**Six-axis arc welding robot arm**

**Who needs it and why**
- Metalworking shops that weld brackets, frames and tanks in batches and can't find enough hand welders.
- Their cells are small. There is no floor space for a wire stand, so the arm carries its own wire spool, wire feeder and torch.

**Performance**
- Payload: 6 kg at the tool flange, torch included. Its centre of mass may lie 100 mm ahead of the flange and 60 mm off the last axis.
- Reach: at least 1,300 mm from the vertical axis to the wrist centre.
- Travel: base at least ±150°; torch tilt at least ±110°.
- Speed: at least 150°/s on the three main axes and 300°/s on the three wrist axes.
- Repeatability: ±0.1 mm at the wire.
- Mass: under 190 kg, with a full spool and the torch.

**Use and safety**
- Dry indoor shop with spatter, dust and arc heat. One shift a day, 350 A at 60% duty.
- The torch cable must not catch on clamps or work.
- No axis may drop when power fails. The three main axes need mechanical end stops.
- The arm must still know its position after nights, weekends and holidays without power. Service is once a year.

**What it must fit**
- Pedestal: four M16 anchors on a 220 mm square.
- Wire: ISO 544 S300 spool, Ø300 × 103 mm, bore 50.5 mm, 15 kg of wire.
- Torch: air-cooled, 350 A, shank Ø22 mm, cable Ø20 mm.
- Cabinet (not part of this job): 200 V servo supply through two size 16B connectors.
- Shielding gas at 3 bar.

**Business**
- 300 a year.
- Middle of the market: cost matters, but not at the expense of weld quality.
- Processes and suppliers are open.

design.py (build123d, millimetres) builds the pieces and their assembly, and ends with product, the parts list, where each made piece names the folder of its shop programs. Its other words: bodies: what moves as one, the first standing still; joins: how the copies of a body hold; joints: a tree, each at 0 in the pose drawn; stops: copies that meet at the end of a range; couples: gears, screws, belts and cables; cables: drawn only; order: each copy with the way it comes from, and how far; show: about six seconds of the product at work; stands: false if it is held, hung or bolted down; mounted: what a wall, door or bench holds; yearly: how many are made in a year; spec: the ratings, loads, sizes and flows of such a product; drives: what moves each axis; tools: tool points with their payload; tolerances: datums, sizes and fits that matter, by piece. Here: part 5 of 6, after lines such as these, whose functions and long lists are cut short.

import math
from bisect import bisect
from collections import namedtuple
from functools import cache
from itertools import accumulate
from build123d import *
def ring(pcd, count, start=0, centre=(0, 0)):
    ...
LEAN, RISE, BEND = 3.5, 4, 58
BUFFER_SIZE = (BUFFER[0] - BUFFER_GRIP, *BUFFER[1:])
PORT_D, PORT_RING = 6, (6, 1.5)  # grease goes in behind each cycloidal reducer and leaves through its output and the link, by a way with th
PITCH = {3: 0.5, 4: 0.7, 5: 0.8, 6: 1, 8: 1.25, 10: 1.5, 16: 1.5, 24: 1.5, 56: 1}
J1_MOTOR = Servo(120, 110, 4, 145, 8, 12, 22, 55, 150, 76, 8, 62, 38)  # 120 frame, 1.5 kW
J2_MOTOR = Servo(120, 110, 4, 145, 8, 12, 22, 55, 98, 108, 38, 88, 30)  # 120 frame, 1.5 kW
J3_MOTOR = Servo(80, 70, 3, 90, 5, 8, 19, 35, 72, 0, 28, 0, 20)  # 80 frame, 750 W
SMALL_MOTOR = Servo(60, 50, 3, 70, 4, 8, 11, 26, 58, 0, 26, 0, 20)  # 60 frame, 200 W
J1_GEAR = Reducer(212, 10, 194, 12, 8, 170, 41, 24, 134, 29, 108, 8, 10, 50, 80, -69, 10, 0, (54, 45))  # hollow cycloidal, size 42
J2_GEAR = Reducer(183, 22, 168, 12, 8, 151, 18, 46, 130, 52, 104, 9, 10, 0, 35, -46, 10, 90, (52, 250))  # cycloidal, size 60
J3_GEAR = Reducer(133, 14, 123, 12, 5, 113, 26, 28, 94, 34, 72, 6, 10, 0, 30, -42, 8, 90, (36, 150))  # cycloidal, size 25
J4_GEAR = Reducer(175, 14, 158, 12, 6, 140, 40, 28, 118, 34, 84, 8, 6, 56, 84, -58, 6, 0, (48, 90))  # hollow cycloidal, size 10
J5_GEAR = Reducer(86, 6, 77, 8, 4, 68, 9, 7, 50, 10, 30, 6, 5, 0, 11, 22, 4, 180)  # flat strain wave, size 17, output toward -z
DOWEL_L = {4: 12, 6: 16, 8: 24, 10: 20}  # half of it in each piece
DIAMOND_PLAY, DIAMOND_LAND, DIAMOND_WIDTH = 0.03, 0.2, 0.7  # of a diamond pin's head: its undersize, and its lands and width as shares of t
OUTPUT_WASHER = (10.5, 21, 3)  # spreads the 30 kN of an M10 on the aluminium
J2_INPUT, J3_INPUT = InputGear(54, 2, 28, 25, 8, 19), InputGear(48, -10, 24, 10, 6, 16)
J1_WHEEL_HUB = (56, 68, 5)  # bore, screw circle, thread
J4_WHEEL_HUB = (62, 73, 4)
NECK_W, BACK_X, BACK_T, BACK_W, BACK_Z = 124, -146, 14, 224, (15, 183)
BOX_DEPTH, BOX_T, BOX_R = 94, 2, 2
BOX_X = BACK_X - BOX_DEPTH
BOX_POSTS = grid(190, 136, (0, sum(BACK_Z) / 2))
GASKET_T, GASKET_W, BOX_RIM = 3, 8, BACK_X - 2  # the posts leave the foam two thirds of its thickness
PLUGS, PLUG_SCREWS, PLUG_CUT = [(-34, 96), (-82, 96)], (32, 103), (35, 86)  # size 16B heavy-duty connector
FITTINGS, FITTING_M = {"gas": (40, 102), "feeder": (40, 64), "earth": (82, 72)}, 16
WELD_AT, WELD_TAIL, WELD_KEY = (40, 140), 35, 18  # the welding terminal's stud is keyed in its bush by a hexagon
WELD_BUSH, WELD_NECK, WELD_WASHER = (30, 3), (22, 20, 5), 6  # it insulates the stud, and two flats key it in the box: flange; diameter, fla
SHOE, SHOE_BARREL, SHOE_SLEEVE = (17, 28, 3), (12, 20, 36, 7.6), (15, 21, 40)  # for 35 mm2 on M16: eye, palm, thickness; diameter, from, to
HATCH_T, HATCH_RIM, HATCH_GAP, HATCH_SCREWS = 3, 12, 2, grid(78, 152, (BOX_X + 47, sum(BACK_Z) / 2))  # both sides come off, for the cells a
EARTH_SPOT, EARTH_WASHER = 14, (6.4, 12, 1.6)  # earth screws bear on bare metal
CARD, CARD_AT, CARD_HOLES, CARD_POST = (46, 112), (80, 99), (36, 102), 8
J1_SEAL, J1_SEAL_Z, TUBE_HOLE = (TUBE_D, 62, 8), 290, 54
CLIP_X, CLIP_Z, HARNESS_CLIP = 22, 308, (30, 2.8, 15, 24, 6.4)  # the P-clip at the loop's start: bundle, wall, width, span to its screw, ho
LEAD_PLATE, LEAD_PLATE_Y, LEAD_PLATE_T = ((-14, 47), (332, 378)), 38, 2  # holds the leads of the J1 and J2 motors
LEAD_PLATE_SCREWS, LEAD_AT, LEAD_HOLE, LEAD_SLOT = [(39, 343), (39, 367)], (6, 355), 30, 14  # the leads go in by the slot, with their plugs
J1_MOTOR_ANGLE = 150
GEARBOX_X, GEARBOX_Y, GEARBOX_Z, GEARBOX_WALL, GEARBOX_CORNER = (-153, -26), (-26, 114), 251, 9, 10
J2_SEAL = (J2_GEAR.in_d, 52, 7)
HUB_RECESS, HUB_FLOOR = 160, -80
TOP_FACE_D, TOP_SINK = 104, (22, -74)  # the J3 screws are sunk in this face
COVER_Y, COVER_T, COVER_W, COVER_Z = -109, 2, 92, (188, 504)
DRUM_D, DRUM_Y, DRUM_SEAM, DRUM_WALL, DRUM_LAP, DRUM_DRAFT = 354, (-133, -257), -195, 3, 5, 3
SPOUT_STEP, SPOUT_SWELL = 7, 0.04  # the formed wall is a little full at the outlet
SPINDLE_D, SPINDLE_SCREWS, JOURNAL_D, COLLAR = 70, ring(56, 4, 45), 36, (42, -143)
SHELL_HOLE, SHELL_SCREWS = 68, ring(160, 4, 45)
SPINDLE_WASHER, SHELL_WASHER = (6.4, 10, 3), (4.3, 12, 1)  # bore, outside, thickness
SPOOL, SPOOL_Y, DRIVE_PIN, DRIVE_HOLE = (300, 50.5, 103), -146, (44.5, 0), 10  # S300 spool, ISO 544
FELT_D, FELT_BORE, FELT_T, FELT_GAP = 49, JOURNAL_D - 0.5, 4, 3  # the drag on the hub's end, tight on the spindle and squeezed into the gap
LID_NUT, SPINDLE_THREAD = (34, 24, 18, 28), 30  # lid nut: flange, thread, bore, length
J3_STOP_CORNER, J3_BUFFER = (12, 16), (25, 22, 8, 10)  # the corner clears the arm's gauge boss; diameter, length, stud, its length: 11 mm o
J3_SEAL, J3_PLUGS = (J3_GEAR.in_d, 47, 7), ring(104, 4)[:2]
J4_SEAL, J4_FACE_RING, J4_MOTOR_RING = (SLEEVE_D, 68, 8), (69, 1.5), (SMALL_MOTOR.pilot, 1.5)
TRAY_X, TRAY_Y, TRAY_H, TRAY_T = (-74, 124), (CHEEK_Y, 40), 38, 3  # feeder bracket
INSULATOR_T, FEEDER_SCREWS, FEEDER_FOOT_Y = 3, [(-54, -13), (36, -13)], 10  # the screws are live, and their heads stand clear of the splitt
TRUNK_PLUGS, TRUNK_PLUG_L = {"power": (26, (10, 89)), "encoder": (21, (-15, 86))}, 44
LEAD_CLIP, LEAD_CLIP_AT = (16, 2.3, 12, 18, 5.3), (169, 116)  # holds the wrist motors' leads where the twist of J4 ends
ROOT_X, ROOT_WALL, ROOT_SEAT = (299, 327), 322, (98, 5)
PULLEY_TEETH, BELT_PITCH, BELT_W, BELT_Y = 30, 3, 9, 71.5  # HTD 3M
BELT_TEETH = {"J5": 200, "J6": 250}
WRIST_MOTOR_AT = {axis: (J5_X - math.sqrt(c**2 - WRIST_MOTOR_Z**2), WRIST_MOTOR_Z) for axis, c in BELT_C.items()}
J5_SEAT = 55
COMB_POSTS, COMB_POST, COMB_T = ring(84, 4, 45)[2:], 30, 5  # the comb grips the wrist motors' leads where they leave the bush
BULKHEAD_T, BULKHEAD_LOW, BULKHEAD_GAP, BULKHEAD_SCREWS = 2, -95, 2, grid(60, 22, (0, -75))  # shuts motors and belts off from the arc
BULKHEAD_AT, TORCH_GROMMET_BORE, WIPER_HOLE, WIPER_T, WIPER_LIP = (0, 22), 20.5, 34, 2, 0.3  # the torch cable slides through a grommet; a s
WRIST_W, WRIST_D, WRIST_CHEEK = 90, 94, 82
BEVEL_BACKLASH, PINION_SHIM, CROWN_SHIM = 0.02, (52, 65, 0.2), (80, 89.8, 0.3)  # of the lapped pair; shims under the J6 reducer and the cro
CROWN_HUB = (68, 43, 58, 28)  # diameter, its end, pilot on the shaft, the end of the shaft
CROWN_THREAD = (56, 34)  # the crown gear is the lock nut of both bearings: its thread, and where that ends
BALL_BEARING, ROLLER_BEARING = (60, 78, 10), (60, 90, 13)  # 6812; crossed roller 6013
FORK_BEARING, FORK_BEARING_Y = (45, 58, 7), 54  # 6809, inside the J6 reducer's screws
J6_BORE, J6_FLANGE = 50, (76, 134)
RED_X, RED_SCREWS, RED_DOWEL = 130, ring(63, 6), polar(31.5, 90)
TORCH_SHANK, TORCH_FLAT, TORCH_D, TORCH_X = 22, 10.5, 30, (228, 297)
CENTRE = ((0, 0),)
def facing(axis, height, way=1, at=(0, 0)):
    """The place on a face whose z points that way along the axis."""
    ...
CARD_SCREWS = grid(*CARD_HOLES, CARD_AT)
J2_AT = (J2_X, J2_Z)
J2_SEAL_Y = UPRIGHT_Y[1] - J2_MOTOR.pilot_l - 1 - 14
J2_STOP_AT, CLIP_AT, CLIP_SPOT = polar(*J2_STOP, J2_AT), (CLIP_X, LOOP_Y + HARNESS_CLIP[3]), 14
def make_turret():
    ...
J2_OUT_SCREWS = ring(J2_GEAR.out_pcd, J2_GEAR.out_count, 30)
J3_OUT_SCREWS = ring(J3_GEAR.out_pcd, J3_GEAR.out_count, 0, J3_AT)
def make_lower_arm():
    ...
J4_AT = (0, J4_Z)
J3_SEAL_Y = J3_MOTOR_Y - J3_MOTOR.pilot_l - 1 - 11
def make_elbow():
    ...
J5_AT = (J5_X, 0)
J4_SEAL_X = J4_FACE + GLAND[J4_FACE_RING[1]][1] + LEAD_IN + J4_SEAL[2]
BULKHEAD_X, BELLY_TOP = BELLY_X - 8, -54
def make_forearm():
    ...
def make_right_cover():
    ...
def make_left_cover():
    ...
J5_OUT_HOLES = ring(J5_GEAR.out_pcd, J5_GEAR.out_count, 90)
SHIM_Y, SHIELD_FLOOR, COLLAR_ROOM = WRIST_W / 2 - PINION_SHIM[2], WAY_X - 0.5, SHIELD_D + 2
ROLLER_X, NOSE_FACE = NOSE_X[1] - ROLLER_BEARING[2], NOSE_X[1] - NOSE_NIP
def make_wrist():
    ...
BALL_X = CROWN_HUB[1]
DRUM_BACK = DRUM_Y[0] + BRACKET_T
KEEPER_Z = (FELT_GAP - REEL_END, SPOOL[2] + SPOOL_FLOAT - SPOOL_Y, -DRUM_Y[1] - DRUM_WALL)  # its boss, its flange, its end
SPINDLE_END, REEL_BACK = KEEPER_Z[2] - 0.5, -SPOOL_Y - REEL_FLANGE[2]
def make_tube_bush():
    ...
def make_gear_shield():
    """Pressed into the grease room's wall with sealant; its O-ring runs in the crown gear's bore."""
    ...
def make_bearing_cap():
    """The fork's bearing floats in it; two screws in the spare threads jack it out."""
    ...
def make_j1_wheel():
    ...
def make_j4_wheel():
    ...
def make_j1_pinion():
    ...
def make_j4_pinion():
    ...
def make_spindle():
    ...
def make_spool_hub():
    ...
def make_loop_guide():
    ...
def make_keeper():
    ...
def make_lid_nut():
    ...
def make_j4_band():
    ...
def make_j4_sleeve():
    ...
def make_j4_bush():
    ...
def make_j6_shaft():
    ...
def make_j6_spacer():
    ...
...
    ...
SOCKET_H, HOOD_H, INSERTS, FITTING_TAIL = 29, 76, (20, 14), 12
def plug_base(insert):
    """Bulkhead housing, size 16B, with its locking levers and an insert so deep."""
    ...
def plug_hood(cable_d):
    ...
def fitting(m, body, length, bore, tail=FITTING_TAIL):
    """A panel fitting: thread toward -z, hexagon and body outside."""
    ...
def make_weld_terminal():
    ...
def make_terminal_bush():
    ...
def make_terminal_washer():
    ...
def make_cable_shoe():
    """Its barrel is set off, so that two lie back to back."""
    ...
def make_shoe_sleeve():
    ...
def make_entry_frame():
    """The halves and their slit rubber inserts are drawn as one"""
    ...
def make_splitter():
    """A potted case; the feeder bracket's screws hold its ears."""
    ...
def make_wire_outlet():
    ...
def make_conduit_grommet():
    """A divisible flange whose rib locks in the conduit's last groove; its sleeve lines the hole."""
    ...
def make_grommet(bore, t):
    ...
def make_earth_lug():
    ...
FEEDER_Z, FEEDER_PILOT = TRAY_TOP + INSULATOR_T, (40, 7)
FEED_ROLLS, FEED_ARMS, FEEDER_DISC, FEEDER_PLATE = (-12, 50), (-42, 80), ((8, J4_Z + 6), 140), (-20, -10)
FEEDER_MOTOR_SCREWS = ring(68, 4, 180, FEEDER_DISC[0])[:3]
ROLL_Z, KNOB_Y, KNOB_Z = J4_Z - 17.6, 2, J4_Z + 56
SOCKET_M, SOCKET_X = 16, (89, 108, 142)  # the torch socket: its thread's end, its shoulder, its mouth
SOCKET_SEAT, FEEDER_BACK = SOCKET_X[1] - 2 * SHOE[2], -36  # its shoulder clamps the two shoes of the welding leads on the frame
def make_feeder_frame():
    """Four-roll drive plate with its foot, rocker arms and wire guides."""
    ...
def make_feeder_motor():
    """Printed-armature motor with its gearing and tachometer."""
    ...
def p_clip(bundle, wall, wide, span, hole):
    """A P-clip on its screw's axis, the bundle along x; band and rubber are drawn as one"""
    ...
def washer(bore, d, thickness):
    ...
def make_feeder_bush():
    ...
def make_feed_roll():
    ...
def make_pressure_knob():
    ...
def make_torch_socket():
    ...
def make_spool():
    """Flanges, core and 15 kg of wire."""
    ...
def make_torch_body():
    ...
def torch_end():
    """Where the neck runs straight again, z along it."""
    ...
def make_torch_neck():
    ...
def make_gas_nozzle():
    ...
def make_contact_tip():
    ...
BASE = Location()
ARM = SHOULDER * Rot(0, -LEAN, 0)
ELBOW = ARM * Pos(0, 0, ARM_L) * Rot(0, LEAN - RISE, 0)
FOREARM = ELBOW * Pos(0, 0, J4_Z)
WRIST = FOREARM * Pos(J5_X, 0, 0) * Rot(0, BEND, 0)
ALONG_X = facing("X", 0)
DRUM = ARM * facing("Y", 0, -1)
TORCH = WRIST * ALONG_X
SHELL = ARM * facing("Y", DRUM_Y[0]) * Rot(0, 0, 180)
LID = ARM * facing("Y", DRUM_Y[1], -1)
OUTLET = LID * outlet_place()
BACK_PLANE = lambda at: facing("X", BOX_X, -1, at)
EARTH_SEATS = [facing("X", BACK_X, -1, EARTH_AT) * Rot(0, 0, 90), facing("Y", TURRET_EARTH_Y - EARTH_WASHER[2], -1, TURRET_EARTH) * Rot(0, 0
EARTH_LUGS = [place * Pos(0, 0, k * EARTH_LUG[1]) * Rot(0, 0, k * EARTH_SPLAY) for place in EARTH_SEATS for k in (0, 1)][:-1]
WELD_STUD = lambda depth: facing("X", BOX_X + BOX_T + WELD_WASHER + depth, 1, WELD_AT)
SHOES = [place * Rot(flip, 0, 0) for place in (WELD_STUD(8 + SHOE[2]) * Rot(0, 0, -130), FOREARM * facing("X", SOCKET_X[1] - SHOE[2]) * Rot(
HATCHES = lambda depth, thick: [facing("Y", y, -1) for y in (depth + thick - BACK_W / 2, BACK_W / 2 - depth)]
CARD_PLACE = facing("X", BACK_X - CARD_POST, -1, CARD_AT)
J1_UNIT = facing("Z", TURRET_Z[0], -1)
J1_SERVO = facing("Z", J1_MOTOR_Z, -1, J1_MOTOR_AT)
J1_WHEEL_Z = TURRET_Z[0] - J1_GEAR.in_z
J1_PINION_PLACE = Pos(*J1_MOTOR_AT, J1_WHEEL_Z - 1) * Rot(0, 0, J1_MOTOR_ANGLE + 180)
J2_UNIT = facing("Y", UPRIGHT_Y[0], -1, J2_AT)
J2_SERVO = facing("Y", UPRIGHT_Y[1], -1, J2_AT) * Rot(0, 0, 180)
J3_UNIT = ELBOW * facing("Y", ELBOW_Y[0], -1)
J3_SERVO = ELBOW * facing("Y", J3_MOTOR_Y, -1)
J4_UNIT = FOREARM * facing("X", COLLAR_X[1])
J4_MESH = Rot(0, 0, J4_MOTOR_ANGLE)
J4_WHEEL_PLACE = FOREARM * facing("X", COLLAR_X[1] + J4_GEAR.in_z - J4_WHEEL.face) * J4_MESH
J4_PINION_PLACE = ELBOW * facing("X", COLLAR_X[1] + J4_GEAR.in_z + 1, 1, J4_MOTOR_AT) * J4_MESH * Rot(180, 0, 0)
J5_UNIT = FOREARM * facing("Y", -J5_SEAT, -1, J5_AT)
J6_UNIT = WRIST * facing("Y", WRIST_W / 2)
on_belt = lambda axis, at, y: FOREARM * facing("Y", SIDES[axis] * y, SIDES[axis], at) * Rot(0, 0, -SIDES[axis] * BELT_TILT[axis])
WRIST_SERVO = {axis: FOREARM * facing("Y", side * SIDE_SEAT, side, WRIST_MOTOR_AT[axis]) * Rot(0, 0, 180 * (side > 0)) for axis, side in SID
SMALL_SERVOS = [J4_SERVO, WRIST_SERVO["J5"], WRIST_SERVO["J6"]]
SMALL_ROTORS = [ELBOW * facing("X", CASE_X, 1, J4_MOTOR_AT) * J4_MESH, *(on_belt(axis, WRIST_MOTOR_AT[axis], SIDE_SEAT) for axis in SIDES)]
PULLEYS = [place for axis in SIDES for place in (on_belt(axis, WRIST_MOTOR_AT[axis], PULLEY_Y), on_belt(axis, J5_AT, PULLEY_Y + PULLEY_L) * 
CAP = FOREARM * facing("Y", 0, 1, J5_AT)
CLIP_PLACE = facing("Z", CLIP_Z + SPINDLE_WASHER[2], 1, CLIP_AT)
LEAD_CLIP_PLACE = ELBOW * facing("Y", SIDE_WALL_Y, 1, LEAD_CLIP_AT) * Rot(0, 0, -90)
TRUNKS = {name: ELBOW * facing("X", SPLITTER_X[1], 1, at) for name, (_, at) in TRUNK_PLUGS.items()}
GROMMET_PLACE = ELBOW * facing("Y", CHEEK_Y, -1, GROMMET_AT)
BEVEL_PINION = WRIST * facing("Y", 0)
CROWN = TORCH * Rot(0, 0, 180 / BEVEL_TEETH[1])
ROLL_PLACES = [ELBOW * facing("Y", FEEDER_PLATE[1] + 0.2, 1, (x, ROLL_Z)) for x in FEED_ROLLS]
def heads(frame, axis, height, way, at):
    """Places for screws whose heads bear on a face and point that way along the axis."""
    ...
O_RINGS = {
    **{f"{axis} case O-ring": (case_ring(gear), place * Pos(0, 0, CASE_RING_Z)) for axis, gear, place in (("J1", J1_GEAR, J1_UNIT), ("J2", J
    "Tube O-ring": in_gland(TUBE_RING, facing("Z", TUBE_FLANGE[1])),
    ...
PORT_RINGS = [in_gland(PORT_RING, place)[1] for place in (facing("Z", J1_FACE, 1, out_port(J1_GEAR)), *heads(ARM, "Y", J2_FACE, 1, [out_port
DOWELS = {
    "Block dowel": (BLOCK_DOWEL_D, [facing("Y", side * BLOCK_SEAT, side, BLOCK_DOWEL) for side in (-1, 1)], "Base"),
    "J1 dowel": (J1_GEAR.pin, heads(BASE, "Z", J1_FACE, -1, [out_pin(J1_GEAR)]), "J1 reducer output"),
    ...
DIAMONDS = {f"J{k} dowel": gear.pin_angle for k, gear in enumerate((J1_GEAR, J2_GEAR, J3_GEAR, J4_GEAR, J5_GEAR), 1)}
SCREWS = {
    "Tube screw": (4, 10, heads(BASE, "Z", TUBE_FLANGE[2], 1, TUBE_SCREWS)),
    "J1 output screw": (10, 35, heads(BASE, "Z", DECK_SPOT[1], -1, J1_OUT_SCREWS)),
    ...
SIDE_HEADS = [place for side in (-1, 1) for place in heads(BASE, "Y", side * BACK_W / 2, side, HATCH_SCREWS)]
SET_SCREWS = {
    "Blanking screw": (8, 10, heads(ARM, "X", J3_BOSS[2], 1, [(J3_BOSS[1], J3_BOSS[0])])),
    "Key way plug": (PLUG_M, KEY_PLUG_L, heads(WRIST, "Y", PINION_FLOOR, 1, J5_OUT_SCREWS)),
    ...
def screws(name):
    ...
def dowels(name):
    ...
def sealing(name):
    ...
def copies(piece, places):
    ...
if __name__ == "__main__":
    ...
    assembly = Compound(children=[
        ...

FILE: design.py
        *copies(make_hatch_gasket(), HATCHES(BOX_T + HATCH_GAP - GASKET_T, GASKET_T)),  # Hatch gasket
        *copies(make_hatch_screw(), SIDE_HEADS),  # Hatch screw
        BASE * make_entry_frame(),  # Entry frame-1
        Pos(0, 0, BACK_Z[1] - 2 * BOX_T) * make_notch_floor(),  # Notch floor-1
        facing("X", BACK_X - GASKET_T) * make_box_gasket(),  # Box gasket-1
        *copies(standoff(6, 10, BOX_DEPTH - BOX_T, 10), heads(BASE, "X", BACK_X, -1, BOX_POSTS)),  # Box post
        BACK_PLANE(PLUGS[0]) * plug_base(INSERTS[0]),  # Plug base-1
        BACK_PLANE(PLUGS[0]) * plug_hood(20),  # Plug hood-1
        BACK_PLANE(PLUGS[1]) * plug_base(INSERTS[1]),  # Signal base-1
        BACK_PLANE(PLUGS[1]) * plug_hood(15),  # Signal hood-1
        *copies(make_plug_nut(), heads(BASE, "X", BOX_X + BOX_T, 1, plug_screws())),  # Plug nut
        BACK_PLANE(WELD_AT) * Pos(0, 0, WELD_BUSH[1]) * make_weld_terminal(),  # Weld terminal-1
        BACK_PLANE(WELD_AT) * make_terminal_bush(),  # Terminal bush-1
        WELD_STUD(-WELD_WASHER) * make_terminal_washer(),  # Terminal washer-1

        *copies(nut(FITTING_M, 24, 8), [WELD_STUD(0), WELD_STUD(11 + 2 * SHOE[2])]),  # Terminal nut
        WELD_STUD(8 + 2 * SHOE[2]) * washer(17, 30, 3),  # Shoe washer-1
        *copies(make_cable_shoe(), SHOES),  # Cable shoe
        *copies(make_shoe_sleeve(), SHOES),  # Shoe sleeve
        BACK_PLANE(FITTINGS["gas"]) * fitting(FITTING_M, 19, 20, 6),  # Gas coupling-1
        BACK_PLANE(FITTINGS["feeder"]) * fitting(FITTING_M, 19, 20, 11),  # Feeder socket-1
        BACK_PLANE(FITTINGS["earth"]) * fitting(FITTING_M, 19, 20, 5),  # Earth terminal-1
        *copies(make_earth_lug(), EARTH_LUGS),  # Earth lug
        EARTH_SEATS[1] * Pos(0, 0, -EARTH_WASHER[2]) * washer(*EARTH_WASHER),  # Earth washer-1
        *copies(nut(FITTING_M, 24, 8), heads(BASE, "X", BOX_X + BOX_T, 1, FITTINGS.values()) + [OUTLET * Pos(0, 0, -DRUM_WALL - 8)]),  # Fitting nut
        CARD_PLACE * make_battery_card(),  # Battery card-1
        *copies(standoff(3, 5.5, CARD_POST, 6), heads(BASE, "X", BACK_X, -1, CARD_SCREWS)),  # Card post
        J1_UNIT * cycloid_case(J1_GEAR),  # J1 reducer case-1
        J1_UNIT * cycloid_output(J1_GEAR, 22.5, -1),  # J1 reducer output-1
        J1_UNIT * hollow_input(J1_GEAR, J1_WHEEL_HUB),  # J1 reducer input-1
        Pos(0, 0, J1_WHEEL_Z) * make_j1_wheel(),  # J1 wheel-1
        J1_PINION_PLACE * make_j1_pinion(),  # J1 pinion-1
        BASE * make_turret(),  # Turret-1
        facing("Z", J1_SEAL_Z + J1_SEAL[2], -1) * shaft_seal(J1_SEAL),  # J1 seal-1
        BASE * make_tube_bush(),  # Tube bush-1
        Pos(*CLIP_AT, CLIP_Z) * washer(*SPINDLE_WASHER),  # Clip washer-1
        CLIP_PLACE * p_clip(*HARNESS_CLIP),  # Harness clamp-1
        facing("Y", LEAD_PLATE_Y + LEAD_PLATE_T, -1) * make_lead_plate(),  # Lead plate-1
        facing("Y", LEAD_PLATE_Y + LEAD_PLATE_T, 1, LEAD_AT) * make_grommet(LEAD_HOLE - 7, LEAD_PLATE_T),  # Lead grommet-1
        J1_SERVO * Rot(0, 0, 180) * motor_stator(J1_MOTOR),  # J1 motor stator-1
        J1_SERVO * Rot(0, 0, 180) * motor_brake(J1_MOTOR),  # J1 motor brake-1
        J1_SERVO * Rot(0, 0, 180) * motor_encoder(J1_MOTOR),  # J1 motor encoder-1
        J1_SERVO * Rot(0, 0, 180 - J1_MOTOR_ANGLE) * motor_rotor(J1_MOTOR),  # J1 motor rotor-1
        *copies(make_angle_plug(), plug_places(J1_MOTOR, J1_SERVO * Rot(0, 0, 180))),  # J1 motor plug
        facing("Y", GEARBOX_Y[0], -1) * make_rear_guard(),  # Rear guard-1
        J2_UNIT * cycloid_case(J2_GEAR),  # J2 reducer case-1
        J2_UNIT * Rot(0, 0, LEAN) * cycloid_output(J2_GEAR, 30),  # J2 reducer output-1
        J2_UNIT * Rot(0, 0, 180) * input_gear(J2_GEAR, J2_MOTOR, J2_INPUT),  # J2 reducer input-1
        facing("Y", J2_SEAL_Y + J2_SEAL[2], -1, J2_AT) * shaft_seal(J2_SEAL),  # J2 seal-1
        J2_SERVO * motor_stator(J2_MOTOR),  # J2 motor stator-1
        J2_SERVO * motor_brake(J2_MOTOR),  # J2 motor brake-1
        J2_SERVO * motor_encoder(J2_MOTOR),  # J2 motor encoder-1
        J2_SERVO * motor_rotor(J2_MOTOR, J2_INPUT),  # J2 motor rotor-1
        plug_places(J2_MOTOR, J2_SERVO)[0] * round_plug(motor_sockets(J2_MOTOR)[0][0], J2_PLUG_L[0]),  # J2 power plug-1
        plug_places(J2_MOTOR, J2_SERVO)[1] * round_plug(motor_sockets(J2_MOTOR)[1][0], J2_PLUG_L[1]),  # J2 encoder plug-1
        ARM * make_lower_arm(),  # Lower arm-1
        *copies(washer(*OUTPUT_WASHER), heads(ARM, "Y", HUB_FLOOR, -1, J2_OUT_SCREWS) + heads(ARM, "Y", TOP_SINK[1], -1, J3_OUT_SCREWS)),  # Output washer
        ARM * facing("Y", COVER_Y, -1) * make_arm_cover(),  # Arm cover-1
        DRUM * make_spindle(),  # Spindle-1
        DRUM * make_loop_guide(),  # Loop guide-1
        ARM * facing("Y", DRUM_BACK, -1) * make_spool_bracket(),  # Spool bracket-1
        SHELL * make_drum_shell(),  # Drum shell-1
        *copies(washer(*SPINDLE_WASHER), heads(ARM, "Y", DRUM_Y[0], -1, SPINDLE_SCREWS)),  # Spindle washer
        *copies(washer(*SHELL_WASHER), heads(ARM, "Y", DRUM_Y[0] - DRUM_WALL, -1, SHELL_SCREWS)),  # Shell washer
        OUTLET * Pos(0, 0, SPOUT_SWELL) * make_wire_outlet(),  # Wire outlet-1
        DRUM * make_spool_hub(),  # Spool hub-1
        DRUM * Pos(0, 0, -SPOOL_Y) * make_spool(),  # Wire spool-1
        DRUM * Pos(0, 0, KEEPER_Z[0] - FELT_T) * make_felt(),  # Drag felt-1
        DRUM * make_keeper(),  # Spool keeper-1
        LID * make_drum_lid(),  # Drum lid-1
        DRUM * make_lid_nut(),  # Lid nut-1
        J3_UNIT * cycloid_case(J3_GEAR),  # J3 reducer case-1
        J3_UNIT * Rot(0, 0, LEAN - RISE) * cycloid_output(J3_GEAR, 0),  # J3 reducer output-1
        J3_UNIT * input_gear(J3_GEAR, J3_MOTOR, J3_INPUT),  # J3 reducer input-1
        ELBOW * make_elbow(),  # Elbow housing-1
        ELBOW * facing("Y", J3_SEAL_Y + J3_SEAL[2], -1) * shaft_seal(J3_SEAL),  # J3 seal-1
        J3_SERVO * motor_stator(J3_MOTOR),  # J3 motor stator-1
        J3_SERVO * motor_brake(J3_MOTOR),  # J3 motor brake-1
        J3_SERVO * motor_encoder(J3_MOTOR),  # J3 motor encoder-1
        J3_SERVO * motor_rotor(J3_MOTOR, J3_INPUT),  # J3 motor rotor-1
        *copies(make_motor_plug(), plug_places(J3_MOTOR, J3_SERVO)),  # J3 motor plug
        J4_UNIT * cycloid_case(J4_GEAR),  # J4 reducer case-1
        J4_UNIT * cycloid_output(J4_GEAR, 22.5),  # J4 reducer output-1
        J4_UNIT * J4_MESH * hollow_input(J4_GEAR, J4_WHEEL_HUB),  # J4 reducer input-1
        J4_WHEEL_PLACE * make_j4_wheel(),  # J4 wheel-1
        J4_PINION_PLACE * make_j4_pinion(),  # J4 pinion-1
        FOREARM * ALONG_X * make_j4_band(),  # J4 band-1
        FOREARM * ALONG_X * make_j4_sleeve(),  # J4 sleeve-1
        FOREARM * facing("X", J4_SEAL_X, -1) * shaft_seal(J4_SEAL),  # J4 seal-1
        *copies(motor_stator(SMALL_MOTOR), SMALL_SERVOS),  # Wrist motor stator
        *copies(motor_brake(SMALL_MOTOR), SMALL_SERVOS),  # Wrist motor brake
        *copies(motor_encoder(SMALL_MOTOR), SMALL_SERVOS),  # Wrist motor encoder
        *copies(motor_rotor(SMALL_MOTOR), SMALL_ROTORS),  # Wrist motor rotor
        *copies(make_motor_plug(), plug_places(SMALL_MOTOR, *SMALL_SERVOS)),  # Wrist motor plug
        ELBOW * make_feeder_bracket(),  # Feeder bracket-1
        ELBOW * Pos(0, 0, TRAY_TOP) * make_insulator(),  # Feeder insulator-1
        *copies(make_feeder_bush(), heads(ELBOW, "Z", TRAY_TOP - TRAY_T, -1, FEEDER_SCREWS)),  # Feeder bush
        GROMMET_PLACE * make_conduit_grommet(),  # Conduit grommet-1
        LEAD_CLIP_PLACE * p_clip(*LEAD_CLIP),  # Lead clip-1
        LEAD_CLIP_PLACE * Pos(0, 0, 2) * nut(5, 8, 4.7),  # Lead clip nut-1
        ELBOW * make_splitter(),  # Splitter-1
        TRUNKS["power"] * round_plug(TRUNK_PLUGS["power"][0], TRUNK_PLUG_L),  # Power trunk plug-1
        TRUNKS["encoder"] * round_plug(TRUNK_PLUGS["encoder"][0], TRUNK_PLUG_L),  # Encoder trunk plug-1
        ELBOW * make_feeder_frame(),  # Feeder frame-1
        ELBOW * make_feeder_motor(),  # Feeder motor-1
        *copies(make_feed_roll(), ROLL_PLACES),  # Feed roll
        *copies(make_pressure_knob(), heads(ELBOW, "Z", KNOB_Z, 1, [(x, KNOB_Y) for x in FEED_ARMS])),  # Pressure knob
        FOREARM * ALONG_X * make_torch_socket(),  # Torch socket-1
        FOREARM * make_forearm(),  # Forearm-1
        FOREARM * ALONG_X * make_j4_bush(),  # J4 bush-1
        *copies(standoff(5, 8, COMB_POST, 8), heads(FOREARM, "X", ROOT_WALL, 1, COMB_POSTS)),  # Comb post
        FOREARM * facing("X", ROOT_WALL + COMB_POST) * make_lead_comb(),  # Lead comb-1
        FOREARM * facing("X", BULKHEAD_X) * make_bulkhead(),  # Bulkhead-1
        FOREARM * facing("X", BULKHEAD_X - WIPER_T) * make_bulkhead_seal(),  # Bulkhead seal-1
        FOREARM * facing("X", BULKHEAD_X + BULKHEAD_T, 1, BULKHEAD_AT) * make_grommet(TORCH_GROMMET_BORE, BULKHEAD_T),  # Torch grommet-1
        FOREARM * make_right_cover(),  # Right cover-1
        FOREARM * make_left_cover(),  # Left cover-1
        *copies(make_motor_plate(), WRIST_SERVO.values()),  # Motor plate
        *copies(make_pulley(), PULLEYS),  # Pulley
        on_belt("J5", WRIST_MOTOR_AT["J5"], BELT_Y) * belt("J5"),  # J5 belt-1
        on_belt("J6", WRIST_MOTOR_AT["J6"], BELT_Y) * belt("J6"),  # J6 belt-1
        J5_UNIT * make_j5_reducer_case(),  # J5 reducer case-1
        J5_UNIT * Rot(0, 0, -BEND) * make_j5_reducer_output(),  # J5 reducer output-1
        on_belt("J5", J5_AT, J5_SEAT) * make_j5_reducer_input(),  # J5 reducer input-1
        WRIST * make_wrist(),  # Wrist housing-1
        TORCH * make_gear_shield(),  # Gear shield-1
        WRIST * facing("Y", SHIM_Y) * washer(*PINION_SHIM),  # Pinion shim-1
        TORCH * Pos(0, 0, ROLLER_X - CROWN_SHIM[2]) * washer(*CROWN_SHIM),  # Crown shim-1
        J6_UNIT * make_j6_reducer_case(),  # J6 reducer case-1
        J6_UNIT * make_j6_reducer_output(),  # J6 reducer output-1
        on_belt("J6", J5_AT, WRIST_W / 2) * make_j6_reducer_input(),  # J6 reducer input-1
        WRIST * facing("Y", FORK_BEARING_Y) * bearing_ring(FORK_BEARING, True),  # Fork bearing inner ring-1
        WRIST * facing("Y", FORK_BEARING_Y) * bearing_ring(FORK_BEARING, False),  # Fork bearing outer ring-1
        CAP * make_bearing_cap(),  # Bearing cap-1
        TORCH * Pos(0, 0, BALL_X) * bearing_ring(BALL_BEARING, True),  # Ball bearing inner ring-1
        TORCH * Pos(0, 0, BALL_X) * bearing_ring(BALL_BEARING, False),  # Ball bearing outer ring-1
        BEVEL_PINION * make_bevel_pinion(),  # Bevel pinion-1
        CROWN * make_crown_gear(),  # Crown gear-1
        TORCH * make_j6_shaft(),  # J6 shaft-1
        TORCH * make_j6_spacer(),  # J6 spacer-1
        TORCH * Pos(0, 0, ROLLER_X) * bearing_ring(ROLLER_BEARING, True),  # Crossed roller inner ring-1
        TORCH * Pos(0, 0, ROLLER_X) * bearing_ring(ROLLER_BEARING, False),  # Crossed roller outer ring-1
        TORCH * make_retainer(),  # Bearing retainer-1
        TORCH * make_tool_flange(),  # Tool flange-1
        TORCH * Pos(*RED_DOWEL, J6_FLANGE[1] - 5) * dowel(4, 20),  # Flange dowel-1
        TORCH * make_torch_mount(),  # Torch mount-1
        TORCH * make_torch_holder(),  # Torch holder-1
        TORCH * make_torch_body(),  # Torch body-1
        TORCH * Pos(0, 0, TORCH_X[1]) * make_torch_clamp(),  # Torch clamp-1
        TORCH * make_torch_neck(),  # Torch neck-1
        TORCH * torch_end() * make_gas_nozzle(),  # Gas nozzle-1
        TORCH * torch_end() * make_contact_tip(),  # Contact tip-1
        sealing("J1 case O-ring"),  # J1 case O-ring-1
        sealing("J2 case O-ring"),  # J2 case O-ring-1
        sealing("J3 case O-ring"),  # J3 case O-ring-1
        sealing("J4 case O-ring"),  # J4 case O-ring-1
        sealing("Tube O-ring"),  # Tube O-ring-1
        sealing("J1 face O-ring"),  # J1 face O-ring-1
        sealing("J1 motor O-ring"),  # J1 motor O-ring-1
        sealing("J4 motor O-ring"),  # J4 motor O-ring-1
        sealing("J4 face O-ring"),  # J4 face O-ring-1
        sealing("Shield O-ring"),  # Shield O-ring-1
        sealing("J6 case O-ring"),  # J6 case O-ring-1
        *copies(o_ring(PORT_RING), PORT_RINGS),  # Port O-ring
        *dowels("Block dowel"),  # Block dowel
        *dowels("J1 dowel"),  # J1 dowel
        *dowels("J2 dowel"),  # J2 dowel
        *dowels("J3 dowel"),  # J3 dowel
        *dowels("J4 dowel"),  # J4 dowel
        *dowels("J5 dowel"),  # J5 dowel
        *dowels("Holder dowel"),  # Holder dowel
        *screws("Tube screw"),  # Tube screw
        *screws("J1 output screw"),  # J1 output screw
        *screws("J1 case screw"),  # J1 case screw
        *screws("J1 wheel screw"),  # J1 wheel screw
        *screws("J1 motor screw"),  # J1 motor screw
        *screws("Stop screw"),  # Stop screw
        *screws("Block screw"),  # Block screw
        *screws("Box screw"),  # Box screw
        *screws("Plug screw"),  # Plug screw
        *screws("Earth screw"),  # Earth screw
        *screws("Card screw"),  # Card screw
        *screws("Guard screw"),  # Guard screw
        *screws("J2 case screw"),  # J2 case screw
        *screws("J2 motor screw"),  # J2 motor screw
        *screws("J2 output screw"),  # J2 output screw
        *screws("Arm cover screw"),  # Arm cover screw
        *screws("Spindle screw"),  # Spindle screw
        *screws("Shell screw"),  # Shell screw
        *screws("Drive pin screw"),  # Drive pin screw
        *screws("Blanking screw"),  # Blanking screw
        *screws("J3 output screw"),  # J3 output screw
        *screws("J3 case screw"),  # J3 case screw
        *screws("J3 motor screw"),  # J3 motor screw
        *screws("J4 case screw"),  # J4 case screw
        *screws("J4 wheel screw"),  # J4 wheel screw
        *screws("J4 motor screw"),  # J4 motor screw
        *screws("Bracket screw"),  # Bracket screw
        *screws("Feeder screw"),  # Feeder screw
        *screws("Feeder motor screw"),  # Feeder motor screw
        *screws("J4 output screw"),  # J4 output screw
        *screws("Comb screw"),  # Comb screw
        *screws("Bulkhead screw"),  # Bulkhead screw
        *screws("Wrist motor screw"),  # Wrist motor screw
        *screws("Motor plate screw"),  # Motor plate screw
        *screws("J5 case screw"),  # J5 case screw
        *screws("Side cover screw"),  # Side cover screw
        *screws("J5 output screw"),  # J5 output screw
        *screws("J6 case screw"),  # J6 case screw
        *screws("Retainer screw"),  # Retainer screw
        *screws("Wrist grease screw"),  # Wrist grease screw
        *screws("Flange screw"),  # Flange screw
        *screws("Mount screw"),  # Mount screw
        *screws("Holder screw"),  # Holder screw
        *screws("Clamp screw"),  # Clamp screw
        *screws("Lead plate screw"),  # Lead plate screw
        *screws("Clip screw"),  # Clip screw
        *screws("Lead clip screw"),  # Lead clip screw
        *screws("J2 stop screw"),  # J2 stop screw
        *screws("Entry screw"),  # Entry screw
        *screws("J2 draw bolt"),  # J2 draw bolt
        *screws("J3 draw bolt"),  # J3 draw bolt
        *screws("Conduit screw"),  # Conduit screw
        *screws("Cap screw"),  # Cap screw
        *screws("Key way plug"),  # Key way plug
        *screws("J1 pinion screw"),  # J1 pinion screw
        *screws("J4 pinion screw"),  # J4 pinion screw
        *screws("Grease plug"),  # Grease plug
        *screws("Small grease plug"),  # Small grease plug
        *screws("Drain plug"),  # Drain plug
        *screws("Pulley screw"),  # Pulley screw
        *screws("Crown screw"),  # Crown screw
        *screws("Torch screw"),  # Torch screw
    ])


# ---- The product
BLACK, ORANGE, SILVER, WHITE, MOTOR_GREY = "#2a2b2d paint", "#f4511a paint", "#c6c7ca paint", "#eceee8 paint", "#44484c paint"


def made(folder, material, finish, *threads):
    return {"folder": folder, "material": material, "finish": finish, **({"threads": [t for group in threads for t in group]} if threads else {})}


def bought(name, material, finish, grams, *threads):
    return {"bought": name, "material": material, "finish": finish, "grams": grams, **({"threads": [t for group in threads for t in group]} if threads else {})}


def thread(m, start, end, at=CENTRE, axis="Z", male=False):
    return [{"male": male, "d": m, "pitch": PITCH[m], "from": list(facing(axis, start, 1, place).position), "to": list(facing(axis, end, 1, place).position)} for place in at]


def servo(name, label, *grams, threads=(), plugs=()):
    """Each motor comes with its two plugs; where they differ, plugs gives their names and grams."""
    parts = (("stator", "aluminium", MOTOR_GREY), ("brake", "steel", MOTOR_GREY), ("encoder", "aluminium", MOTOR_GREY), ("rotor", "steel", "bright steel", *threads), ("plug", "PA6", "black plastic"))
    label = f"AC servo motor {label}, 200 V, 3000 rpm rated and 5000 at most, with shaft seal, thermal protector, 24 V spring brake and 17-bit absolute encoder"
    return {f"{name} {part}": bought(label, material, finish, mass, *more) for (part, material, finish, *more), mass in zip(parts, grams)} | {plug: bought(label, "aluminium", MOTOR_GREY, mass) for plug, mass in plugs}


def locating_pin(d):
    return bought(f"diamond locating pin {d} x {DOWEL_L[d]}, shank m6, head {d - DIAMOND_PLAY:g}, hardened and ground", "alloy steel", "bright steel", round(d * d * DOWEL_L[d] / 200, 1))


def shaft_thread(motor, sun):
    return [thread(sun.m, motor.shaft_l, motor.shaft_l - sun.depth)]


def reducer(name, label, grams, output_threads=(), input_threads=()):
    return {f"{name} reducer case": bought(label, "alloy steel", "bright steel", grams[0]),
            f"{name} reducer output": bought(label, "alloy steel", "grey steel", grams[1], *output_threads),
            f"{name} reducer input": bought(label, "alloy steel", "bright steel", grams[2], *input_threads)}


def carrier_threads(gear, start):
    return [thread(gear.out_m, gear.out_z, gear.out_z - 2 * gear.out_m + 1, ring(gear.out_pcd, gear.out_count, start))]


def wheel_threads(gear, hub):
    return [thread(hub[2], gear.in_z, gear.in_z + 11, ring(hub[1], 6))]


FEEDER = "wire feeder, four rolls, 24 V 80 W printed motor with gearing, tachometer and gas valve"
WELDING_TORCH = "air-cooled MIG torch 350 A with collision switch, keyed neck and endless cable swivel"
HEAVY_PLUG = "modular heavy-duty connector size 16B, four click-out modules, 6 poles of 40 A and 24 of 16 A, 250 V, with earth"
SIGNAL_PLUG = "modular heavy-duty connector size 16B, four click-out modules, 68 poles, 160 V 10 A"
FEED_THROUGH = "insulated feed-through terminal, M16 x 1.5, 400 A, keyed against turning"
SPLITTER = "servo lead splitter, potted, with keyed circular plugs of 19 poles, 250 V 8 A, and of 17 poles, 60 V, and eight motor leads, the four for the wrist of PUR robot cable for 450 degrees of twist on 0.5 m"
BEVELS = "bevel gear set, module 1.5, 30 and 50 teeth, hardened and lapped as a pair"
IRON, CAST_ALU, ALU, GEAR_STEEL = "ductile iron", "aluminium A356", "aluminium 6061-T6", "case-hardening steel 16MnCr5"  # the four aluminium links are heat treated to T6 before they are milled
PIECES = {
    "Base": made("base", IRON, BLACK),
    "Cable tube": made("cable_tube", "steel C45", "blackened steel"),
    "J1 stop": made("j1_stop", "steel C45", "blackened steel"),
    "J2 stop": made("j2_stop", "steel C45", "blackened steel"),
    "J2 damper": made("j2_damper", "rubber", "black rubber"),  # polyurethane, 90 Shore A
    "Tall block": made("tall_block", "mild steel S235", BLACK),
    "Low block": made("low_block", "mild steel S235", BLACK),
    "Connector box": made("connector_box", "steel DC01", "#3c3d3f paint"),
    "Box side": made("box_side", "steel DC01", "#3c3d3f paint"),
    "Hatch frame": made("hatch_frame", "steel DC01", "#3c3d3f paint"),
    "Hatch gasket": made("hatch_gasket", "foam", "black rubber"),
    "Notch floor": made("notch_floor", "steel DC01", "#3c3d3f paint"),
    "Box gasket": made("box_gasket", "foam", "black rubber"),
    "Tube bush": made("tube_bush", "acetal (POM)", "black plastic"),
    "Lead plate": made("lead_plate", "steel DC01", "zinc steel"),
    "Battery card": made("battery_card", "FR4", "green plastic"),
    "Turret": made("turret", IRON, ORANGE),
    "Rear guard": made("rear_guard", "mild steel S235", ORANGE),
    "J1 wheel": made("j1_wheel", GEAR_STEEL, "ground steel"),
    "J1 pinion": made("j1_pinion", GEAR_STEEL, "ground steel"),
    "Lower arm": made("lower_arm", CAST_ALU, SILVER),
    "Arm cover": made("arm_cover", "aluminium 5052-H32", "#dfe0e0 paint"),
    "Spindle": made("spindle", ALU, "aluminium", thread(LID_NUT[1], SPINDLE_END, SPINDLE_END - SPINDLE_THREAD)),
    "Spool bracket": made("spool_bracket", "mild steel S235", BLACK),
    "Loop guide": made("loop_guide", "acetal (POM)", "black plastic"),
    "Drum shell": made("drum_shell", "ABS", "#3a3c3f plastic"),
    "Drum lid": made("drum_lid", "ABS", "#47484a plastic"),
    "Spool hub": made("spool_hub", "acetal (POM)", "black plastic"),
    "Drag felt": made("drag_felt", "felt", "grey felt"),
    "Spool keeper": made("spool_keeper", "acetal (POM)", "black plastic"),  # with the hub it keeps the live wire off the spindle
    "Lid nut": made("lid_nut", "steel C45", "blackened steel", thread(LID_NUT[1], -DRUM_Y[1] - LID_NUT[3], -DRUM_Y[1] - 3, male=True)),
    "Elbow housing": made("elbow_housing", CAST_ALU, SILVER),
    "J4 wheel": made("j4_wheel", GEAR_STEEL, "ground steel"),
    "J4 pinion": made("j4_pinion", GEAR_STEEL, "ground steel"),
    "J4 band": made("j4_band", ALU, ORANGE),
    "J4 sleeve": made("j4_sleeve", ALU, "aluminium"),
    "Feeder bracket": made("feeder_bracket", "structural steel S355", SILVER),
    "Feeder insulator": made("feeder_insulator", "acetal (POM)", "black plastic"),
    "Forearm": made("forearm", CAST_ALU, "#dcded9 paint"),
    "J4 bush": made("j4_bush", "acetal (POM)", "black plastic"),
    "Lead comb": made("lead_comb", "acetal (POM)", "black plastic"),
    "Bulkhead": made("bulkhead", "steel DC01", "#dcded9 paint"),
    "Bulkhead seal": made("bulkhead_seal", "silicone", "grey rubber"),
    "Right cover": made("right_cover", CAST_ALU, WHITE),
    "Left cover": made("left_cover", CAST_ALU, WHITE),
    "Motor plate": made("motor_plate", "mild steel S235", "zinc steel"),
    "Wrist housing": made("wrist_housing", CAST_ALU, SILVER),
    "Gear shield": made("gear_shield", ALU, "aluminium"),
    "Bearing cap": made("bearing_cap", "steel C45", "blackened steel"),
    "J6 shaft": made("j6_shaft", "alloy steel 42CrMo4", "bright steel", thread(CROWN_THREAD[0], CROWN_HUB[3], CROWN_THREAD[1] + 1, male=True)),
    "J6 spacer": made("j6_spacer", "steel C45", "bright steel"),
    "Bearing retainer": made("bearing_retainer", ALU, "aluminium"),
    "Tool flange": made("tool_flange", ALU, "#c8281e paint"),
    "Torch mount": made("torch_mount", "phenolic laminate", "#1d1e20 plastic"),
    "Torch holder": made("torch_holder", ALU, "aluminium"),
    "Torch clamp": made("torch_clamp", ALU, "aluminium"),
    **servo("J1 motor", "120 frame, 1.5 kW, 4.78 N m, 9 A, long case", 5950, 240, 400, 1900, 25),

    **servo("J2 motor", "120 frame, 1.5 kW, 4.78 N m, 9 A, short stack", 4400, 1500, 460, 1700, threads=shaft_thread(J2_MOTOR, J2_INPUT), plugs=(("J2 power plug", 100), ("J2 encoder plug", 40))),
    **servo("J3 motor", "80 frame, 750 W, 2.39 N m, 4 A", 1550, 700, 150, 700, 8, threads=shaft_thread(J3_MOTOR, J3_INPUT)),
    **servo("Wrist motor", "60 frame, 200 W, 0.64 N m, 1.5 A", 600, 400, 80, 220, 8),
    **reducer("J1", "hollow cycloidal reducer, size 42, 40 to 1, 450 N m, bore 50", (5600, 5400, 1000), carrier_threads(J1_GEAR, 22.5), wheel_threads(J1_GEAR, J1_WHEEL_HUB)),
    **reducer("J2", "cycloidal reducer, size 60, 161 to 1, 600 N m", (3600, 4500, 480), carrier_threads(J2_GEAR, 30)),
    **reducer("J3", "cycloidal reducer, size 25, 137 to 1, 245 N m", (1750, 2050, 250), carrier_threads(J3_GEAR, 0)),
    **reducer("J4", "hollow cycloidal reducer, size 10, 27 to 1, 98 N m, bore 56", (2400, 1900, 600), carrier_threads(J4_GEAR, 22.5), wheel_threads(J4_GEAR, J4_WHEEL_HUB)),
    **reducer("J5", "strain wave reducer, flat unit 17, 80 to 1, 22 N m", (340, 170, 70), [thread(J5_GEAR.out_m, -J5_GEAR.out_z, -1, J5_OUT_HOLES)]),
    **reducer("J6", "strain wave reducer, shaft unit 14, 30 to 1, 4 N m", (330, 80, 60)),
    "Bevel pinion": bought(BEVELS, "alloy steel", "ground steel", 95),
    "Crown gear": bought(BEVELS, "alloy steel", "ground steel", 250, thread(*CROWN_THREAD, CROWN_HUB[3] - 0.5), *(thread(4, side * CROWN_HUB[2] / 2, side * CROWN_HUB[0] / 2, [(0, CROWN_SET_X)], "Y") for side in (-1, 1))),
    "Pulley": bought("timing pulley HTD 3M, 30 teeth, 9 mm belt, one flange, bore 11, keyway, M3 for a set screw", "aluminium 6061", "aluminium", 17, thread(3, -SMALL_MOTOR.shaft / 2, 2 - PULLEY_R, PULLEY_SCREW, "X")),
    **{f"{axis} belt": {**bought(f"timing belt round-tooth 3 mm, 9 wide, endless, {teeth * BELT_PITCH} long, {teeth} teeth", "rubber", "black rubber", round(0.06 * teeth)), "flexible": True} for axis, teeth in BELT_TEETH.items()},
    **{f"Ball bearing {part} ring": bought("thin section bearing 60 x 78 x 10, radial, sealed, 11.4 kN", "bearing steel", "ground steel", 52) for part in ("inner", "outer")},
    **{f"Fork bearing {part} ring": bought("thin section bearing 45 x 58 x 7, radial, sealed, 6.2 kN", "bearing steel", "ground steel", 20) for part in ("inner", "outer")},
    **{f"Crossed roller {part} ring": bought("crossed roller bearing 60 x 90 x 13, sealed, 24.3 kN", "bearing steel", "ground steel", 150) for part in ("inner", "outer")},
    **{f"{axis} seal": bought("rotary shaft seal {} x {} x {}, type A, nbr".format(*size), "rubber", "black rubber", round(0.4 * size[1])) for axis, size in (("J1", J1_SEAL), ("J2", J2_SEAL), ("J3", J3_SEAL), ("J4", J4_SEAL))},
    **{name: {"bought": "ORING {:g}x{:g}".format(*size)} for name, (size, _) in O_RINGS.items()},
    "Port O-ring": {"bought": "ORING {:g}x{:g}".format(*PORT_RING)},
    "Zero pin": {"bought": "ISO2338 10x40"},
    "Flange dowel": {"bought": "ISO2338 4x20"},
    **{name: locating_pin(d) if name in DIAMONDS else {"bought": f"ISO2338 {d}x{DOWEL_L[d]}"} for name, (d, _, _) in DOWELS.items()},
    "Stop buffer": bought("polyurethane buffer sleeve {} x {} x {}, 90 Shore A".format(*BUFFER_SIZE), "rubber", "black rubber", 11),
    "Elbow buffer": bought("polyurethane stop buffer {} x {}, 90 Shore A, one stud M{} x {}".format(*J3_BUFFER), "rubber", "black rubber", 22, thread(J3_BUFFER[2], 0, -J3_BUFFER[3], male=True)),
    "Pinion shim": bought("shim ring {} x {} x {}, steel, DIN 988".format(*PINION_SHIM), "steel", "bright steel", 1.9),
    "Crown shim": bought("bearing shim ring {} x {} x {}, steel, from a set in steps of 0.025".format(*CROWN_SHIM), "steel", "bright steel", 3.1),
    "Output washer": bought("thick hardened washer {} x {} x {}".format(*OUTPUT_WASHER), "steel", "zinc steel", 6),
    "Plug nut": {"bought": "ISO10511 M4"},
    "Fitting nut": {"bought": "ISO4035 M16x1.5"},
    "Terminal nut": {"bought": "ISO4035 M16x1.5"},
    "Lead clip nut": {"bought": "ISO4032 M5"},
    "Shoe washer": {"bought": "ISO7089 M16"},
    "Earth washer": {"bought": "ISO7089 M6"},
    "Hatch screw": {"bought": "ISO7380 M4x8", "finish": "blackened steel"},
    "Box post": bought("male-female hexagon standoff M6 x 92 + 10, 10 across flats", "steel", "zinc steel", 60, thread(6, 0, -10, male=True), thread(6, BOX_DEPTH - BOX_T, BOX_DEPTH - BOX_T - 15)),
    "Card post": bought("male-female hexagon standoff M3 x 8 + 6, 5.5 across flats", "brass", "brass", 2, thread(3, 0, -6, male=True), thread(3, CARD_POST, 1)),
    "Comb post": bought("male-female hexagon standoff M5 x 30 + 8, 8 across flats", "steel", "zinc steel", 12, thread(5, 0, -8, male=True), thread(5, COMB_POST, COMB_POST - 12.5)),
    "Plug base": bought(HEAVY_PLUG, "aluminium", "#55575a paint", 260),
    "Plug hood": bought(HEAVY_PLUG, "aluminium", "#8e8f91 paint", 330),
    "Signal base": bought(SIGNAL_PLUG, "aluminium", "#55575a paint", 260),
    "Signal hood": bought(SIGNAL_PLUG, "aluminium", "#8e8f91 paint", 330),
    **{name: bought(f"{kind}, M16 x 1.5", "brass", "#3c3d3f paint", 55, thread(FITTING_M, 0, -12, male=True))
       for name, kind in (("Gas coupling", "bulkhead coupling for shielding gas"), ("Feeder socket", "panel socket, 7 poles, 60 V 8 A"), ("Earth terminal", "bulkhead earth terminal"))},
    "Earth lug": bought("bare ring terminal 4 to 6 mm2, M6", "copper, tinned", "tin", 2.1),
    "Weld terminal": bought(FEED_THROUGH, "brass", "#3c3d3f paint", 100, thread(FITTING_M, -WELD_BUSH[1] - WELD_NECK[2], -WELD_BUSH[1] - WELD_TAIL, male=True)),
    "Terminal bush": bought(FEED_THROUGH, "PBT-GF30", "black plastic", 3),
    "Terminal washer": bought(FEED_THROUGH, "PBT-GF30", "black plastic", 4),
    "Cable shoe": bought("tubular cable shoe 35 mm2, M16, cranked", "copper, tinned", "tin", 25),
    "Shoe sleeve": bought("thick-walled heat-shrink sleeve, 1.5 wall, 21 long", "rubber", "black rubber", 1.5),
    "Entry frame": bought("split cable entry frame, size 16B, with strain relief inserts for 11 leads", "PA6", "black plastic", 90),
    "Splitter": bought(SPLITTER, "aluminium", "#2a2b2d paint", 150),
    "Power trunk plug": bought(SPLITTER, "PA6", "black plastic", 30),
    "Encoder trunk plug": bought(SPLITTER, "PA6", "black plastic", 20),
    "Wire outlet": bought("quick coupling for wire conduit, M16 x 1.5", "brass", "chrome", 70, thread(OUTLET_M, 0, -12, male=True)),
    "Conduit grommet": bought("divisible flange for corrugated conduit NW 29", "PA6", "black plastic", 11),
    "Lead grommet": bought(f"slit rubber grommet for a {LEAD_HOLE} hole, {LEAD_PLATE_T} mm panel", "rubber", "black rubber", 3),
    "Torch grommet": bought(f"slit silicone grommet for a {LEAD_HOLE} hole, {BULKHEAD_T} mm panel", "silicone", "grey rubber", 4),
    "Harness clamp": bought(f"cable clamp for a bundle of {HARNESS_CLIP[0]}, rubber-lined, one M6 screw", "steel", "black rubber", 24),
    "Lead clip": bought(f"cable clamp for a bundle of {LEAD_CLIP[0]}, rubber-lined, one M5 screw", "steel", "black rubber", 9),
    **{name: bought("thick hardened washer {} x {} x {}".format(*SPINDLE_WASHER), "steel", "zinc steel", 1.1) for name in ("Spindle washer", "Clip washer")},
    "Shell washer": bought("large washer {} x {} x {}".format(*SHELL_WASHER), "steel", "zinc steel", 0.8),
    "Feeder bush": bought("insulating shoulder bush for M6, glass-epoxy", "FR4", "green plastic", 0.6),
    "Wire spool": bought("S300 spool with 15 kg of 1.2 mm welding wire", "steel", "copper", 15700),
    "Feeder frame": bought(FEEDER, "aluminium", "aluminium", 900, thread(6, FEEDER_Z, FEEDER_Z + 12, FEEDER_SCREWS), thread(5, FEEDER_PLATE[0], FEEDER_PLATE[1] - 1, FEEDER_MOTOR_SCREWS, "Y"),
                           thread(8, KNOB_Z + 14, KNOB_Z, [(x, KNOB_Y) for x in FEED_ARMS], male=True), thread(SOCKET_M, SOCKET_SEAT, SOCKET_X[0] - 1, [J4_AT], "X")),
    "Feeder motor": bought(FEEDER, "steel", "zinc steel", 1500),
    "Feed roll": bought(FEEDER, "steel", "#55575a plastic", 130),
    "Pressure knob": bought("tension knob M8, 19 x 30", "PA6", "#6c6d70 plastic", 10, thread(8, 0, 20)),
    "Torch socket": bought(FEEDER, "brass", "brass", 250, thread(SOCKET_M, *SOCKET_X[1::-1], male=True)),
    "Torch body": bought(WELDING_TORCH, "brass", "#e2e2de paint", 480),
    "Torch neck": bought(WELDING_TORCH, "copper", "#e2e2de paint", 230),
    "Gas nozzle": bought(WELDING_TORCH, "copper", "#e2e2de paint", 70),
    "Contact tip": bought(WELDING_TORCH, "copper", "chrome", 15),
    **{name: {"bought": f"ISO4762 M{m}x{length}"} for name, (m, length, _) in SCREWS.items()},
    **{name: {"bought": f"ISO4026 M{m}x{length}"} for name, (m, length, _) in SET_SCREWS.items()},
}
COUNTS = {"Hatch frame": 2, "Hatch gasket": 2, "Hatch screw": len(SIDE_HEADS), "Terminal nut": 2, "Cable shoe": len(SHOES), "Shoe sleeve": len(SHOES), "Earth lug": len(EARTH_LUGS),
          "Box post": 4, "Box side": 2, "Plug nut": 8, "Card post": 4, "Feed roll": 2, "Pressure knob": 2, "Motor plate": 2, "Spindle washer": 4, "Shell washer": 4, "Feeder bush": 2,
          "Block dowel": 2, "Comb post": 2, "Port O-ring": len(PORT_RINGS), "Elbow buffer": 2, "Output washer": J2_GEAR.out_count + J3_GEAR.out_count,
          **{name: len(places) for name, (_, _, places) in (SCREWS | SET_SCREWS).items()}}


def every(*names):
    """All copies of the pieces; a name with its number stands for that copy."""
    return [copy for name in names for copy in ([name] if name.rpartition("-")[2].isdigit() else [f"{name}-{k + 1}" for k in range(COUNTS.get(name, 1))])]


def housing(motor, copy=1):
    plugs = [f"{motor} motor plug-{2 * copy - k}" for k in (1, 0) if f"{motor} motor plug" in PIECES] or every(f"{motor} power plug", f"{motor} encoder plug")
    return [f"{motor} motor {part}-{copy}" for part in ("stator", "brake", "encoder")] + plugs


def spot(frame, *point):
    return [round(v, 3) for v in (frame * Pos(*point)).position]


def heading(frame, *way):
    return [round(v, 5) for v in ((frame * Pos(*way)).position - frame.position).normalized()]


PANEL_PARTS = ("Gas coupling", "Feeder socket", "Earth terminal")
BODIES = {
    "base": every("Base"),
    "turret": every("Turret", "J1 reducer case", "J1 case screw", "J1 seal", *housing("J1"), "J1 motor screw", "Rear guard", "Guard screw", "Grease plug", "J1 case O-ring", "J1 motor O-ring",
                    "Small grease plug-1", "J2 case O-ring", "J2 reducer case", "J2 case screw", "J2 seal", *housing("J2"), "J2 motor screw", "J2 stop", "J2 damper", "J2 stop screw",
                    "Tube bush", "Clip washer", "Harness clamp", "Clip screw", "Lead plate", "Lead plate screw", "Lead grommet", "Earth washer", "Earth lug-3", "Earth lug-4", "Earth screw-2"),
    "J1 wheel": every("J1 reducer input", "J1 wheel", "J1 wheel screw"),
    "J1 rotor": every("J1 motor rotor", "J1 pinion", "J1 pinion screw"),
    "J2 rotor": every("J2 motor rotor", "J2 reducer input", "J2 draw bolt"),
    "lower arm": every("Lower arm", "J2 reducer output", "J2 output screw", "Arm cover", "Arm cover screw", "Blanking screw", "J3 reducer output", "J3 output screw", "Output washer", "J2 dowel", "J3 dowel",
                       "Port O-ring-2", "Port O-ring-3", "Drain plug-2", "Drain plug-3", "Earth lug-5", "Earth screw-3", "Loop guide",
                       "Spindle", "Spindle screw", "Spool bracket", "Spindle washer", "Drum shell", "Shell washer", "Shell screw", "Drag felt", "Spool keeper", "Drum lid", "Lid nut", "Wire outlet", "Fitting nut-4"),
    "spool": every("Spool hub", "Drive pin screw", "Wire spool"),
    "elbow": every("Elbow housing", "J3 reducer case", "J3 case screw", "J3 seal", *housing("J3"), "J3 motor screw", "J4 reducer case", "J4 band", "J4 case screw", "J4 sleeve",
                   "J3 case O-ring", "J4 case O-ring", "J4 motor O-ring", *every("Small grease plug")[1:], "Elbow buffer", "Conduit screw",
                   "Splitter", "Power trunk plug", "Encoder trunk plug", "Lead clip", "Lead clip screw", "Lead clip nut", *every("Cable shoe")[2:], *every("Shoe sleeve")[2:],
                   *housing("Wrist"), "J4 motor screw", "Feeder bracket", "Bracket screw", "Feeder insulator", "Feeder bush", "Feeder screw", "Conduit grommet", "Feeder frame", "Torch socket", "Feeder motor", "Feeder motor screw", "Pressure knob"),
    "rear feed roll": ["Feed roll-1"],
    "front feed roll": ["Feed roll-2"],
    "J3 rotor": every("J3 motor rotor", "J3 reducer input", "J3 draw bolt"),
    "J4 wheel": every("J4 reducer input", "J4 wheel", "J4 wheel screw"),
    "J4 rotor": every("Wrist motor rotor-1", "J4 pinion", "J4 pinion screw"),
    "forearm": every("Forearm", "J4 seal", "J4 face O-ring", "J4 reducer output", "J4 output screw", "J4 dowel", *housing("Wrist", 2), *housing("Wrist", 3), "Motor plate", "Wrist motor screw", "Motor plate screw",
                     "J5 belt", "J6 belt", "J5 reducer case", "J5 case screw", "Fork bearing outer ring", "Bearing cap", "Cap screw", "Right cover", "Left cover", "Side cover screw",
                     "J4 bush", "Comb post", "Lead comb", "Comb screw", "Bulkhead", "Bulkhead seal", "Torch grommet", "Bulkhead screw", "Port O-ring-4", "Drain plug-4"),
    "J5 rotor": every("Wrist motor rotor-2", "Pulley-1", "Pulley screw-1"),
    "J5 input": every("J5 reducer input", "Pulley-2", "Pulley screw-2"),
    "J6 rotor": every("Wrist motor rotor-3", "Pulley-3", "Pulley screw-3"),
    "J6 input": every("J6 reducer input", "Pulley-4", "Pulley screw-4"),
    "wrist": every("Wrist housing", "Gear shield", "J5 reducer output", "J5 output screw", "J6 reducer case", "J6 case screw", "Fork bearing inner ring", "Ball bearing outer ring",
                   "Crossed roller outer ring", "Bearing retainer", "Retainer screw", "Wrist grease screw", "Shield O-ring", "Key way plug", "Pinion shim", "J5 dowel",
                   "Crown shim", "J6 case O-ring"),
    "J6 pinion": every("J6 reducer output", "Bevel pinion"),
    "flange": every("J6 shaft", "Crown gear", "Crown screw", "J6 spacer", "Ball bearing inner ring", "Crossed roller inner ring", "Tool flange", "Flange dowel", "Flange screw",
                    "Torch mount", "Mount screw", "Torch holder", "Holder dowel", "Holder screw", "Torch screw", "Torch body", "Torch clamp", "Clamp screw", "Torch neck", "Gas nozzle", "Contact tip"),
}
X, Y, Z = (1, 0, 0), (0, 1, 0), (0, 0, 1)


def hinge(name, on, moves, frame, axis=Z, **more):
    return {"name": name, "type": "hinge", "on": on, "moves": moves, "at": spot(frame, 0, 0, 0), "axis": heading(frame, *axis), **more}
